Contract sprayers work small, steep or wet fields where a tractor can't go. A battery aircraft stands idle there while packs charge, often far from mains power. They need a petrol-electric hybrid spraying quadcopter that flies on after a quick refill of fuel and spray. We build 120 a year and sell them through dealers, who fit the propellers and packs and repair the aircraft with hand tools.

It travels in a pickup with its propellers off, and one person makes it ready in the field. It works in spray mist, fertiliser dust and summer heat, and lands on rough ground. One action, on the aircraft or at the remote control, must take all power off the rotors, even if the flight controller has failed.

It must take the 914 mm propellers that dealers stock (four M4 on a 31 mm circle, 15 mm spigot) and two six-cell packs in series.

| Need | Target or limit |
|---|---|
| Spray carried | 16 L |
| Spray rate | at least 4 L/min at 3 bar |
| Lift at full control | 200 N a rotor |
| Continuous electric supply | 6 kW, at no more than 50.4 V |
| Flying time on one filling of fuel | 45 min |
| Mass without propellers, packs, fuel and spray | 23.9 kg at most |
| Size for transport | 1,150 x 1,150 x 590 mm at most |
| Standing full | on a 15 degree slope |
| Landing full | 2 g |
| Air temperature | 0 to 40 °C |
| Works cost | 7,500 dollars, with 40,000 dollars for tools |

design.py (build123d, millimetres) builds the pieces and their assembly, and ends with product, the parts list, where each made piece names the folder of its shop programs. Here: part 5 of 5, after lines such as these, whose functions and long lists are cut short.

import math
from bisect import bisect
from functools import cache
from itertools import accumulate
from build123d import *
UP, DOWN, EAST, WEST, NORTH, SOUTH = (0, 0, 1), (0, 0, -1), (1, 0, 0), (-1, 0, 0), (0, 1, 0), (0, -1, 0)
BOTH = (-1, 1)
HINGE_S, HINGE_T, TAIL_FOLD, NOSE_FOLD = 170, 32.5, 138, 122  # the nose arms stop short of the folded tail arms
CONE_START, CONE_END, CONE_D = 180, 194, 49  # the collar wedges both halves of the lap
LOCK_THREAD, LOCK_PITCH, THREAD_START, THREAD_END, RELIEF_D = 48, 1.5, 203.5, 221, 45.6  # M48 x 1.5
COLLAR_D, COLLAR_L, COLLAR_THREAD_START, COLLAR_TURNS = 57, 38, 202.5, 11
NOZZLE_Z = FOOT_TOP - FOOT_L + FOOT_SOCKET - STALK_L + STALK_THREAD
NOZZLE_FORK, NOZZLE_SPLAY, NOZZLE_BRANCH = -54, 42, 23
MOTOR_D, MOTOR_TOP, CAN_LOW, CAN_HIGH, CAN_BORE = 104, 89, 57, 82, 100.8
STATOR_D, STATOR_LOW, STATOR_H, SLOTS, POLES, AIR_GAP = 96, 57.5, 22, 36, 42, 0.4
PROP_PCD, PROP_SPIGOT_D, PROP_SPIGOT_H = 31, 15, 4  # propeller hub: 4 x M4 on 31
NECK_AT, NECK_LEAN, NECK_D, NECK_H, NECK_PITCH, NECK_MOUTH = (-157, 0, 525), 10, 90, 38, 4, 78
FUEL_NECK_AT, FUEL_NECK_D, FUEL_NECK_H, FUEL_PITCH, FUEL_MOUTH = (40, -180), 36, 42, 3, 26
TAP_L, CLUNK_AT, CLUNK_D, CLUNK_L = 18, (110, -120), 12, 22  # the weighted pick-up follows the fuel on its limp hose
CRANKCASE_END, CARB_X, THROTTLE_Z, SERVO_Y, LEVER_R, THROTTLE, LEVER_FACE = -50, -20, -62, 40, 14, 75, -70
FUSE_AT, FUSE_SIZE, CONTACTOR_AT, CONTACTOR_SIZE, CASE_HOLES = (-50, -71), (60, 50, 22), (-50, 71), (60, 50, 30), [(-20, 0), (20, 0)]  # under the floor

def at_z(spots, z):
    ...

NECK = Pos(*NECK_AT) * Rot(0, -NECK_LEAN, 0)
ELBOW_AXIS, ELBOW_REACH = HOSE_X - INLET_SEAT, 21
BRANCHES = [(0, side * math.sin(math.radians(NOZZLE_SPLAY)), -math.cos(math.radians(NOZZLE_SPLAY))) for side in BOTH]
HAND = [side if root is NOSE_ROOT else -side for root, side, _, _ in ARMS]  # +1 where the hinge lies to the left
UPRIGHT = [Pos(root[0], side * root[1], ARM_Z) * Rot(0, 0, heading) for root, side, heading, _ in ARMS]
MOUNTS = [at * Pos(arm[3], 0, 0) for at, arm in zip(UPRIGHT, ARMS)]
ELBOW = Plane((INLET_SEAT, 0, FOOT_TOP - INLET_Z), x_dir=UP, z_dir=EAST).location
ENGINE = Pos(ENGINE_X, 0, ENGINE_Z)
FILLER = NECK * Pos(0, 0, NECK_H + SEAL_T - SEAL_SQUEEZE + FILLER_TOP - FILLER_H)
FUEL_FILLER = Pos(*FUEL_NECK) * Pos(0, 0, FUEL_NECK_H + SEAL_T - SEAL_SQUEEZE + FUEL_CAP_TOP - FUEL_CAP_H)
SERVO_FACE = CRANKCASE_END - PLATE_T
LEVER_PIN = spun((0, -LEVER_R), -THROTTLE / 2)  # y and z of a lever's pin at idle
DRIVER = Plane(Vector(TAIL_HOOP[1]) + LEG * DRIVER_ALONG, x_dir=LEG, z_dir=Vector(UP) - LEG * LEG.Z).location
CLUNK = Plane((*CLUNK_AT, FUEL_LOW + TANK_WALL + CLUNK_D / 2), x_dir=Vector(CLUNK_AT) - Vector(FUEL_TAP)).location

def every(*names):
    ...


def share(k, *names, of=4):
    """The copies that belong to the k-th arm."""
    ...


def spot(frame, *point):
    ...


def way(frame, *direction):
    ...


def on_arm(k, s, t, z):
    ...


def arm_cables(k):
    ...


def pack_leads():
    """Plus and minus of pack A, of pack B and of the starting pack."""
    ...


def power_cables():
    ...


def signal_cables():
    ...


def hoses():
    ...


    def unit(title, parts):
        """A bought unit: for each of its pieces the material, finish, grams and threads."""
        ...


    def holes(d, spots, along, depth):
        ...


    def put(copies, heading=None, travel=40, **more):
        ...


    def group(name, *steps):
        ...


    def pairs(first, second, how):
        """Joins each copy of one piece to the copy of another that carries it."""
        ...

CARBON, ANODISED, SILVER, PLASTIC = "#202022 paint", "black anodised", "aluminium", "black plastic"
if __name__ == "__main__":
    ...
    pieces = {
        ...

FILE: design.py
        **unit("sealed four-way MIDI fuse box 58 V, fuses 200, 200, 175 and 100 A, with an auxiliary way for a 5 A blade fuse, two M4 inserts", {"Pack fuse": ("pa6", PLASTIC, 130, *holes(4, at_z(CASE_HOLES, 0), DOWN, 8))}),
        **unit("solid-state contactor 60 V 300 A, 500 A for 10 s, potted, with pre-charge and an isolated enable input, 12 V 0.1 A", {"Contactor": ("aluminium", "dark grey paint", 130, *holes(4, at_z(CASE_HOLES, 0), DOWN, 8))}),
        **unit("7 mm bullet battery plug, socket, 150 A, red", {"Red plug": ("pa6", "#d8323c plastic", 8)}), **unit("6 mm bullet battery plug, socket, 150 A, black", {"Black plug": ("pa6", PLASTIC, 8)}),
        **unit("6 mm bullet battery plug, shrouded pin, 150 A, red", {"Red pin plug": ("pa6", "#d8323c plastic", 8)}), **unit("7 mm bullet battery plug, shrouded pin, 150 A, black", {"Black pin plug": ("pa6", PLASTIC, 8)}),
        **unit("5.5 mm bullet battery plug, socket, 100 A, anti-spark, red", {"Red start plug": ("pa6", "#d8323c plastic", 6)}), **unit("5.5 mm bullet battery plug, shrouded pin, 100 A, black", {"Black start plug": ("pa6", PLASTIC, 6)}),
    }
    for name in ("Main grommet", "Small grommet", "Lead sleeve", "Hose bush", "Isolator rubber", "Clip liner", "Cable tie", "Battery strap"):
        pieces[name]["flexible"] = True
    for name in ("Root rivet", "Tube rivet"):  # the mandrel upsets the blind end inside the tube
        pieces[name]["set"] = True

    FOUR = range(4)
    TUBES, SOCKETS, FOLD = every("Nose tube", "Tail tube"), every("Nose outer socket", "Outer socket"), [NOSE_FOLD, NOSE_FOLD, TAIL_FOLD, TAIL_FOLD]
    ROTOR = ("Motor shaft", "Motor bell", "Rotor can", "Magnet ring", "Bearing inner ring", "Bearing spacer", "Shaft retainer", "Retainer screw")
    POWER_UNIT = ("Controller housing", "Controller lid", "Lid screw", "Speed controller", "Controller plug", "Phase plug", "Phase grommet", "Lead sleeve", "Mount cap", "Mount screw", "Lamp cover", "Position lamp", "Motor base", "Motor screw", "Stator core", "Stator winding", "Bearing outer ring")
    NOZZLE = ("Nozzle plate", "Hose bush", "Stalk foot", "Stalk screw", "Stalk tube", "Hose elbow", "Elbow collar", "Nozzle body", "Nozzle seal", "Nozzle cap")
    COOLER = ("Radiator", "Bleed screw", "Radiator bracket", "Radiator cap", "Radiator screw", "Bracket screw")
    inner = lambda k, *names: share(2 * k, *names, of=8)
    outer = lambda k, *names: share(2 * k + 1, *names, of=8)
    one = lambda k, name: f"{name}-{k + 1}"

    bodies = {"frame": every("Bottom plate"), "crank": every("Crankshaft"), "horn": ["Servo horn-1", "Link pin-1"], "link": every("Throttle link"), "throttle": ["Throttle lever-1", "Link pin-2"],
              "filler cap": every("Filler cap", "Filler seal", "Vent"), "fuel cap": every("Fuel cap", "Fuel seal")}
    joints, stops, joins = [], [], []
    for k in FOUR:
        arm = f"arm {k + 1}"
        bodies[arm] = [TUBES[k], SOCKETS[k], *share(k, "Hinge bush", "Friction washer", "Tube rivet", "Collar O-ring", *POWER_UNIT, *NOZZLE), *outer(k, "Clamp ring", "Ring screw", "Ring nut", "Fold liner"),
                       *(share(k - 2, *COOLER, of=2) if k >= 2 else [])]
        bodies[f"collar {k + 1}"], bodies[f"rotor {k + 1}"] = share(k, "Lock collar"), share(k, *ROTOR)
        joints += [{"name": f"fold {k + 1}", "type": "hinge", "on": "frame", "moves": arm, "at": on_arm(k, HINGE_S, HINGE_T, 0), "axis": [0, 0, HAND[k]], "range": [0, FOLD[k]], "after": {f"lock {k + 1}": 360 * COLLAR_TURNS},
                    "holds_by": [*inner(k, "Friction washer"), one(k, "Inner socket")]},
                   {"name": f"lock {k + 1}", "type": "screw", "on": arm, "moves": f"collar {k + 1}", "at": on_arm(k, CONE_START, 0, 0), "axis": way(UPRIGHT[k], *EAST), "pitch": LOCK_PITCH, "range": [0, 360 * COLLAR_TURNS],
                    "holds_by": share(k, "Collar O-ring", "Lock collar")},
                   {"name": f"rotor {k + 1}", "type": "hinge", "on": arm, "moves": f"rotor {k + 1}", "at": spot(MOUNTS[k], 0, 0, STATOR_LOW), "axis": [0, 0, HAND[k]]}]
        stops += [{"joint": f"fold {k + 1}", "at": at, "between": [SOCKETS[k], one(k, "Inner socket")]} for at in (0, FOLD[k])]
        joins += [[*inner(k, "Clamp ring"), one(k, "Inner socket"), "clamp"], [*outer(k, "Clamp ring"), SOCKETS[k], "clamp"], [one(k, "Mount cap"), TUBES[k], "clamp"], [one(k, "Lamp cover"), TUBES[k], "glue"]]
        joins += [[copy, one(k, "Inner socket"), "glue"] for copy in (one(k, "Arm root"), *inner(k, "Fold liner"))] + [[copy, SOCKETS[k], "glue"] for copy in (TUBES[k], *outer(k, "Fold liner"), *share(k, "Friction washer"))]
        joins += [[copy, SOCKETS[k], "press"] for copy in share(k, "Hinge bush")] + [[copy, one(k, "Arm root"), "stake"] for copy in share(k, "Root rivet")] + [[copy, TUBES[k], "stake"] for copy in share(k, "Tube rivet")]
    pin = lambda y: spot(ENGINE, LEVER_FACE - 3, y + LEVER_PIN[0], THROTTLE_Z + LEVER_PIN[1])
    joints += [{"name": "crank", "type": "hinge", "on": "frame", "moves": "crank", "at": spot(ENGINE, 0, 0, 0), "axis": EAST},
               {"name": "servo", "type": "hinge", "on": "frame", "moves": "horn", "at": spot(ENGINE, SERVO_FACE - 10, SERVO_Y, THROTTLE_Z), "axis": EAST, "range": [0, THROTTLE]},
               {"name": "link", "type": "hinge", "on": "horn", "moves": "link", "at": pin(SERVO_Y), "axis": EAST},
               {"name": "throttle", "type": "hinge", "on": "frame", "moves": "throttle", "at": spot(ENGINE, CARB_X, 0, THROTTLE_Z), "axis": EAST},
               {"name": "filler", "type": "screw", "on": "frame", "moves": "filler cap", "at": spot(FILLER, 0, 0, 0), "axis": way(NECK, *UP), "pitch": NECK_PITCH, "range": [0, 2160], "comes_out": True},
               {"name": "fuel filler", "type": "screw", "on": "frame", "moves": "fuel cap", "at": spot(FUEL_FILLER, 0, 0, 0), "axis": UP, "pitch": FUEL_PITCH, "range": [0, 1800], "comes_out": True}]
    for first, second, how in [
            ("Bearing outer ring", "Motor base", "press"), ("Motor shaft", "Motor bell", "press"), ("Root dowel", "Arm root", "press"), ("Beam dowel", "Side beam", "press"), ("Stator core", "Motor base", "glue"), ("Rotor can", "Motor bell", "glue"),
            ("Magnet ring", "Rotor can", "glue"), ("Speed controller", "Controller housing", "glue"), ("Phase grommet", "Motor base", "glue"), ("Phase plug", "Phase grommet", "glue"), ("Lead sleeve", "Controller housing", "press"), ("Hose bush", "Mount cap", "press"), ("Position lamp", "Lamp cover", "glue"), ("Stalk tube", "Stalk foot", "glue"),
            ("Filler neck", "Spray tank", "weld"), ("Fuel neck", "Fuel tank", "weld"), ("Tank lug", "Fuel tank", "weld"), ("Lug sleeve", "Tank lug", "press"), ("Tank nut", "Spray tank", "press"), ("Strap nut", "Fuel tank", "press"),
            ("Cover nut", "Top plate", "press"), ("Hose clip nut", "Bottom plate", "press"), ("Bay gasket", "Top plate", "glue"), ("Bulkhead", "Bottom plate", "glue"), ("Bulkhead gland", "Bulkhead", "glue"),
            ("Strainer sleeve", "Spray tank", "press"),  # its stem draws it up and swells it behind the wall
            ("Stem elbow", "Flow meter", "press"),  # held by the collet of a push-in port
            ("Tap sleeve", "Fuel tank", "press"), ("Breather sleeve", "Fuel tank", "press"), ("Bar plug", "Cross bar", "glue"), ("Vent", "Filler cap", "snap"), ("Filler seal", "Filler cap", "press"), ("Fuel seal", "Fuel cap", "press"), ("Tank pad", "Top plate", "glue"),
            ("Main grommet", "Bottom plate", "snap"), ("Small grommet", "Bottom plate", "snap"), ("Motor socket", "Distribution board", "solder"), ("Auxiliary socket", "Distribution board", "solder"),
            ("Damping pad", "Distribution board", "glue"), ("Flight controller", "Damping pad", "glue"), ("Power module", "Bottom plate", "glue"), ("Receiver", "Bottom plate", "glue"), ("Satellite receiver", "Antenna mast", "glue"),
            ("Cable tie", "Pump driver", "tie"), ("Cable tie", "Tail hoop", "tie"), ("Radiator cap", "Tail tube", "clamp")]:
        joins += pairs(first, second, how)
    HOOPS, RAILS = every("Tail hoop", "Nose hoop"), every("Rail")[::-1]
    joins += [[one(k, "Hoop cap"), HOOPS[k // 2], "clamp"] for k in FOUR] + [[one(k, "Rail cap"), RAILS[k % 2], "clamp"] for k in range(6)]
    joins += [[one(k, "Upper skid shell"), tube, "clamp"] for k in FOUR for tube in (HOOPS[k // 2], RAILS[k % 2])]

    def arm_steps(k):
        """The harness is drawn through the pinned arm from the open bay, and plugged to the power unit before that is clamped on."""
        out, back = way(UPRIGHT[k], *EAST), way(UPRIGHT[k], *WEST)
        of, n = lambda *names: share(k, *names), k + 1
        cheeks = lambda name, travel: [put(inner(k, name), UP, travel), put(outer(k, name), DOWN, travel)]
        pinch = lambda side, rivet: [put(side(k, "Ring screw"), UP, 20), put(side(k, "Ring nut"), DOWN, 10), *cheeks(rivet, 15)]
        steps = [
            group(f"rotor {n}", put(of("Motor bell")), put(of("Motor shaft"), UP), put(of("Rotor can"), DOWN), put(of("Magnet ring"), DOWN)),
            group(f"motor {n}", put(of("Motor base")), put(outer(k, "Bearing outer ring", "Bearing inner ring"), UP, 15), put(of("Bearing spacer"), DOWN), put(inner(k, "Bearing outer ring", "Bearing inner ring"), DOWN, 25),
                  put(of("Phase grommet"), UP), put(of("Stator core", "Stator winding"), UP, 30), put(of("Phase plug"), DOWN, 15), put([f"@rotor {n}"], UP), put(of("Shaft retainer"), DOWN, 15), put(of("Retainer screw"), DOWN, 25)),
            group(f"power unit {n}", put(of("Controller housing")), put(of("Lead sleeve"), UP, 35), put(of("Speed controller", "Controller plug"), UP, 55), put(of("Controller lid"), UP, 15), put(of("Lid screw"), UP, 15),
                  put([f"@motor {n}"], UP, 25), put(of("Motor screw"), DOWN, 60)),
            group(f"lamp {n}", put(of("Lamp cover")), put(of("Position lamp"), back, 20)),
            group(f"stalk {n}", put(of("Stalk foot")), put(of("Stalk tube"), DOWN, 25), put(of("Hose elbow", "Elbow collar"), out, 15)),
            group(f"nozzle {n}", put(of("Nozzle body", "Nozzle cap")), put(of("Nozzle seal"), UP, 20)),
            group(f"arm {n}", put([SOCKETS[k]]), *cheeks("Hinge bush", 25), *cheeks("Friction washer", 25), put(outer(k, "Fold liner"), back, 25), put(of("Collar O-ring"), out, 65), put(of("Lock collar"), out, 90),
                  put(outer(k, "Clamp ring"), out, 25), put([TUBES[k]], out), *pinch(outer, "Tube rivet"))]
        steps += [put(inner(k, "Clamp ring"), out), put(of("Inner socket"), out), *pinch(inner, "Root rivet"), put(inner(k, "Fold liner"), out), put([f"@arm {n}"], out, 30),
                  put(of("Hinge pin"), UP, 45), put(of("Hinge washer"), DOWN, 15), put(of("Hinge nut"), DOWN, 15),
                  put([f"@power unit {n}"], UP, 35), put(of("Mount cap"), DOWN, 30), put(of("Mount screw"), DOWN, 35), put([f"@lamp {n}"], out, 15), put(of("Nozzle plate"), DOWN, 15), put(of("Hose bush"), DOWN, 15),
                  put([f"@stalk {n}"], DOWN, 15), put(of("Stalk screw"), DOWN, 14), put([f"@nozzle {n}"], DOWN, 25)]
        if k >= 2:
            of = lambda *names: share(k - 2, *names, of=2)
            steps += [group(f"cooler {n}", put(of("Radiator", "Bleed screw")), put(of("Radiator bracket"), UP, 15), put(of("Radiator screw"), UP, 15)), put([f"@cooler {n}"], DOWN), put(of("Radiator cap"), UP, 25), put(of("Bracket screw"), UP, 15)]
        return steps

    def sides(*names, travel=25):
        """Copies that come in from the near side, then those from the far side."""
        return [put([copy for k in FOUR[side > 0::2] for copy in share(k, *names)], (0, side, 0), travel) for side in BOTH]

    def channels(name, lift):
        """Copies that are passed into the fuel tank's channels and lowered onto its lugs."""
        return [put(every(name)[side > 0::2], path=[[0, 0, lift], [0, side * 90, 0]]) for side in BOTH]

    to_neck = [round(neck - middle, 1) for neck, middle in zip(FUEL_NECK_AT, spot(CLUNK, CLUNK_L / 2, 0, 0))]  # the pick-up's hose is fished out through the filler, and goes back in with it
    ISOLATOR = ("Isolator stud plate", "Isolator rubber", "Isolator nut plate")
    order = [
        put(every("Bottom plate")), put(every("Hose clip nut"), UP, 10), put(every("Main grommet", "Small grommet"), DOWN, 10), put(every("Arm root", "Manifold"), UP, 45), put(every("Side beam"), path=[[0, 0, 45]]), put(every("Floor screw"), DOWN, 12),
        # The bare frame lies in its jig with the top plate screwed on while all dowel holes are drilled and reamed. That plate takes the frame's number and comes off again, and the swarf is blown out.
        # The floor screws stay tight from here on. The dowels go in wet with jointing compound, which seals the bare bores.
        put([copy for k in FOUR for copy in outer(k, "Root dowel", "Beam dowel")], DOWN, 12), put(every("Nose wall", "Tail wall", "Bulkhead"), UP, 45), put(every("Lower wall screw"), DOWN, 12),
        put(every("Bulkhead gland"), UP, 45), put(every("Kill switch"), EAST, 20), put(every("Switch nut"), WEST, 20),
        put(every("Spray pump", "Camera", "Pack fuse", "Contactor"), DOWN, 15), put(every("Spray pump screw", "Camera screw", "Fuse screw"), UP, 50),
        put(every("Header tank", "Antenna jack"), UP, 65), put(every("Header screw"), DOWN, 12),
        put(every("Pillar"), UP, 45), put(every("Hoop saddle"), DOWN, 140), put(HOOPS, DOWN, 400), put(every("Hoop cap"), DOWN, 400), put(every("Hoop screw"), DOWN, 400),
        put(every("Flow meter", "Meter collar"), DOWN, 400), put(every("Meter nut"), UP, 45), put(every("Stem elbow"), UP, 45),
        put(every("Board standoff", "Power module", "Receiver"), UP, 45), put(every("Standoff screw"), DOWN, 10),
        group("board", put(every("Distribution board")), put(every("Motor socket", "Auxiliary socket", "Damping pad"), UP, 15), put(every("Flight controller"), UP, 15)),
        put(["@board"], UP, 45), put(every("Board screw"), UP, 45), put(every("Tank spacer", "Hanger post"), UP, 45),
        group("top", put(every("Top plate")), put(every("Cover nut"), DOWN, 10), put(every("Tank pad", "Bay gasket"), UP, 15)),
        put(["@top"], UP, 15), put([copy for k in FOUR for copy in inner(k, "Root dowel", "Beam dowel")], UP, 12), put(every("Deck screw", "Upper wall screw"), UP, 12),
        put(every("Hanger"), DOWN, 15), put(every("Hanger screw"), UP, 60), put(every("Antenna mast"), UP, 50), put(every("Mast screw"), DOWN, 12), put(every("Satellite receiver"), UP, 20),

        group("cradle", put(every("Cradle hood")), put(every("Rectifier"), UP, 15), put(every("Rectifier screw"), DOWN, 60), put(every("Pump deck", "Thermostat", "Ignition"), DOWN, 15), put(every("Post washer"), DOWN, 12),
              put(every("Post screw"), DOWN, 12), put(every("Post nut"), UP, 15), put(every("Clip band", "Clip liner"), UP, 15), put(every("Clip washer"), UP, 15), put(every("Clip screw"), UP, 20), put(every("Clip nut"), DOWN, 15),
              put(every("Coolant pump"), UP, 15), put(every("Reservoir", "Reservoir barb"), UP, 15), put(every("Pump screw"), DOWN, 12)),
        put(["@cradle"], DOWN, 400), *sides("Hood screw"),
        group("servo", put(every("Servo plate")), put(every("Servo", "Servo horn"), WEST, 30), put(every("Servo screw"), WEST, 25), put(every("Heat shield"), EAST, 30), put(every("Servo nut"), EAST, 40)),
        group("engine", put(every("Crankcase", "Crankshaft", "Generator stator", "Carburettor", "Air filter", "Silencer", "Plug cap", "Throttle lever")), put(["@servo"], WEST, 70), put(every("Servo plate screw"), WEST, 40),
              put(every("Throttle link"), WEST, 20), put(every("Link pin"), WEST, 25), *sides(*ISOLATOR)),

        put(["@engine"], DOWN, 400), *sides("Isolator washer"), *sides("Isolator screw"),

        put(RAILS, DOWN, 30), put(every("Upper skid shell"), UP, 15), put(every("Lower skid shell"), DOWN, 15), put(every("Skid screw washer"), UP, 15), put(every("Skid screw"), UP, 25),
        put(every("Skid nut washer"), DOWN, 15), put(every("Skid nut"), DOWN, 15),
        group("fuel tank", put(every("Fuel tank")), put(every("Strap nut"), UP, 20), put(every("Fuel neck"), UP, 40), *sides("Tank lug"), put(every("Lug sleeve"), DOWN, 15), put(every("Fuel tap", "Tap sleeve"), UP, 30),
              put(every("Fuel clunk"), path=[[0, 0, 35], [*to_neck, 0], [0, 0, 90]]), put(every("Breather", "Breather sleeve"), UP, 15), put(every("Battery strap", "Strap loop"), UP, 20), put(every("Strap screw"), UP, 20)),
        put(["@fuel tank"], DOWN, 200), put(every("Rail saddle"), DOWN, 20), put(every("Rail cap"), UP, 15), put(every("Rail screw"), UP, 20),
        put(every("Rail tie"), DOWN, 15), put(every("Foot washer"), DOWN, 15), *channels("Lug washer", 12), put(every("Foot screw"), DOWN, 30), *channels("Foot nut", 10),
        group("cross bar", put(every("Cross bar")), put(["Bar plug-1"], SOUTH, 25), put(["Bar plug-2"], NORTH, 25)), put(["@cross bar"], UP, 20), put(every("Bar screw"), UP, 30),
        group("fuel cap", put(every("Fuel cap")), put(every("Fuel seal"), DOWN, 20)), put(["@fuel cap"], UP, 35),
        put(every("Pump driver"), way(DRIVER, *UP), 20), put(every("Cable tie"), in_place="tied"), put(every("Coolant plug"), SOUTH, 30), put(every("Link antenna"), DOWN, 12),
        put(every("Red plug", "Black plug", "Red pin plug", "Black pin plug", "Red start plug", "Black start plug"), SOUTH, 60),
        *[step for k in FOUR for step in arm_steps(k)],
        put(every("Hose clip spacer"), DOWN, 15), *[put(every("Hose clip")[level::2], DOWN, 15) for level in (0, 1)], put(every("Hose clip washer"), DOWN, 15), put(every("Hose clip screw"), DOWN, 25),

        put(every("Bay cover"), UP, 15), put(every("Cover screw"), UP, 15),
        group("spray tank", put(every("Spray tank")), put(every("Tank nut"), DOWN, 25), put(every("Filler neck"), way(NECK, *UP), 10), put(every("Strainer", "Strainer sleeve"), DOWN, 20)),
        put(["@spray tank"], UP, 260), put(every("Tank screw"), DOWN, 60),
        group("filler cap", put(every("Filler cap")), put(every("Filler seal"), way(NECK, *DOWN), 30), put(every("Vent"), way(NECK, *UP), 10)), put(["@filler cap"], way(NECK, *UP), 30)]

    each = lambda name, value: {f"{name} {k + 1}": value for k in FOUR}
    product = {
        "name": "Hybrid spraying quadcopter, 16 L", "yearly": 120, "pieces": pieces, "bodies": bodies, "joins": joins, "joints": joints, "stops": stops,
        "loops": [{"between": ["link", "throttle"], "at": pin(0), "axis": EAST}],
        "drives": [*[{"joint": f"rotor {k + 1}", "by": share(k, "Stator core", "Magnet ring"), "rated": 7.3, "peak": 11, "speed": 30240} for k in FOUR],
                   {"joint": "crank", "by": every("Crankcase", "Crankshaft"), "rated": 10, "peak": 10.5, "speed": 49800}, {"joint": "servo", "by": every("Servo", "Servo horn"), "rated": 0.33, "peak": 1, "speed": 350}],
        "tools": [{"on": "Spray tank-1", "at": [0, 0, 440], "payload_kg": 16}], "balances": True,
        # Bus, 50.4 V at most, up to 210 A in steady flight and 480 A for seconds: 140 A from the generator (three 16 mm2 phases to the rectifier, 25 mm2 from there), the rest from two 6-cell packs in series (16 mm2).
        #   Every source passes the fuse box: generator 175 A, pack plus 200 A, the link between the packs 200 A, and 100 A for the third hanging pair, which feeds the rectifier from a ground pack to start the engine.
        #   From the box, plus reaches the distribution board's motor bus only through the contactor.
        #   Each speed controller draws up to 52 A in steady flight, and gives its motor 76 A rated and 120 A peak: two 10 mm2 leads from its 150 A socket and a signal lead from the flight controller, to one keyed plug; its motor plugs in with three 8 mm2 tails; it feeds its position lamp.
        #   Through the board's 8 A fuse and the near XT30 socket: spray pump (60 W; its signal lead also carries the flow meter's pulses).
        # Standby, 50.4 V at most, 2.3 A: from the box's 5 A fuse, ahead of the contactor, by a 1 mm2 lead and the board's far XT30 socket to the power module. It is live while the packs are plugged in.
        # Stop: the contactor's enable loop, a twin lead with 12 V and its return, runs from the power module through one pole of the kill switch and the receiver's stop relay; either takes all power off the rotors without the flight controller. The other pole cuts the ignition.
        #   The relay is open at rest; the receiver, on the standby supply, closes it.
        # 12 V, 5 A from the power module: engine controller, coolant pump driver (three phases to the pump), and ignition and contactor through the kill switch; camera and lamp by way of the flight controller.
        # 5 V, 5 A from the power module: flight controller, and from it satellite receiver and receiver, which has a coaxial lead to each antenna.
        # The engine controller drives the throttle servo and reads crank pickup and coolant sensor through the sleeved harness; a twin lead brings the ignition its trigger and return, and it has a lead to each plug.
        # Coolant: reservoir, pump, thermostat (black bypass when cold), far radiator, near radiator, near and far cylinder, reservoir. It is filled at the header tank, to which the reservoir vents; each radiator has a bleed screw.
        # Spray: strainer, pump, meter, manifold, a hose through each arm; none has a joint behind the bulkhead.
        "cables": [*[c for k in FOUR for c in arm_cables(k)], *pack_leads(), *power_cables(), *signal_cables(), *hoses()],
        "order": order,
        "tolerances": {"together": [[plate, member] for plate in ("Bottom plate", "Top plate") for member in ("Arm root", "Side beam")]},  # the dowel holes are reamed through the screwed frame
        "show": [{"move": {**each("rotor", 720), "crank": 1440, "servo": THROTTLE}, "seconds": 1}, {"move": {**each("rotor", 2880), "crank": 5040}, "seconds": 1.5, "steady": True}, {"move": {**each("rotor", 3240), "crank": 5760, "servo": 0}, "seconds": 0.6},
                 {"move": each("lock", 360 * COLLAR_TURNS), "seconds": 0.6}, {"move": {"fold 3": TAIL_FOLD, "fold 4": TAIL_FOLD}, "seconds": 0.8}, {"move": {"fold 1": NOSE_FOLD, "fold 2": NOSE_FOLD}, "seconds": 0.8},
                 {"move": {"fold 1": 0, "fold 2": 0}, "seconds": 0.6}, {"move": {"fold 3": 0, "fold 4": 0}, "seconds": 0.6}, {"move": each("lock", 0), "seconds": 0.5}],
        "carries": [{"on": ["Spray tank-1"], "newtons": 157}, {"on": ["Fuel tank-1"], "newtons": 70}],
        "spec": {"grams": 23900, "volts": 50.4, "watts": 6000, "size": [1150, 1150, 590], "mates": [[copy, f"PCD {PROP_PCD}"] for copy in every("Motor bell")],
                 "flows": [{"of": "water", "bar": 3, "bore": 1.2, "in": spot(MOUNTS[0] * ELBOW, 6, 0, ELBOW_AXIS),
                            "out": spot(MOUNTS[0], *(Vector(0, 0, NOZZLE_Z + NOZZLE_FORK) + Vector(branch) * (NOZZLE_BRANCH + 18)))} for branch in BRANCHES],
                 "loads": [{"on": one(k, "Motor bell"), "newtons": 200, "way": UP, "at": spot(MOUNTS[k], 0, 0, MOTOR_TOP)} for k in (0, 3)]},  # full thrust on a nose and a tail arm; the other two mirror them
    }
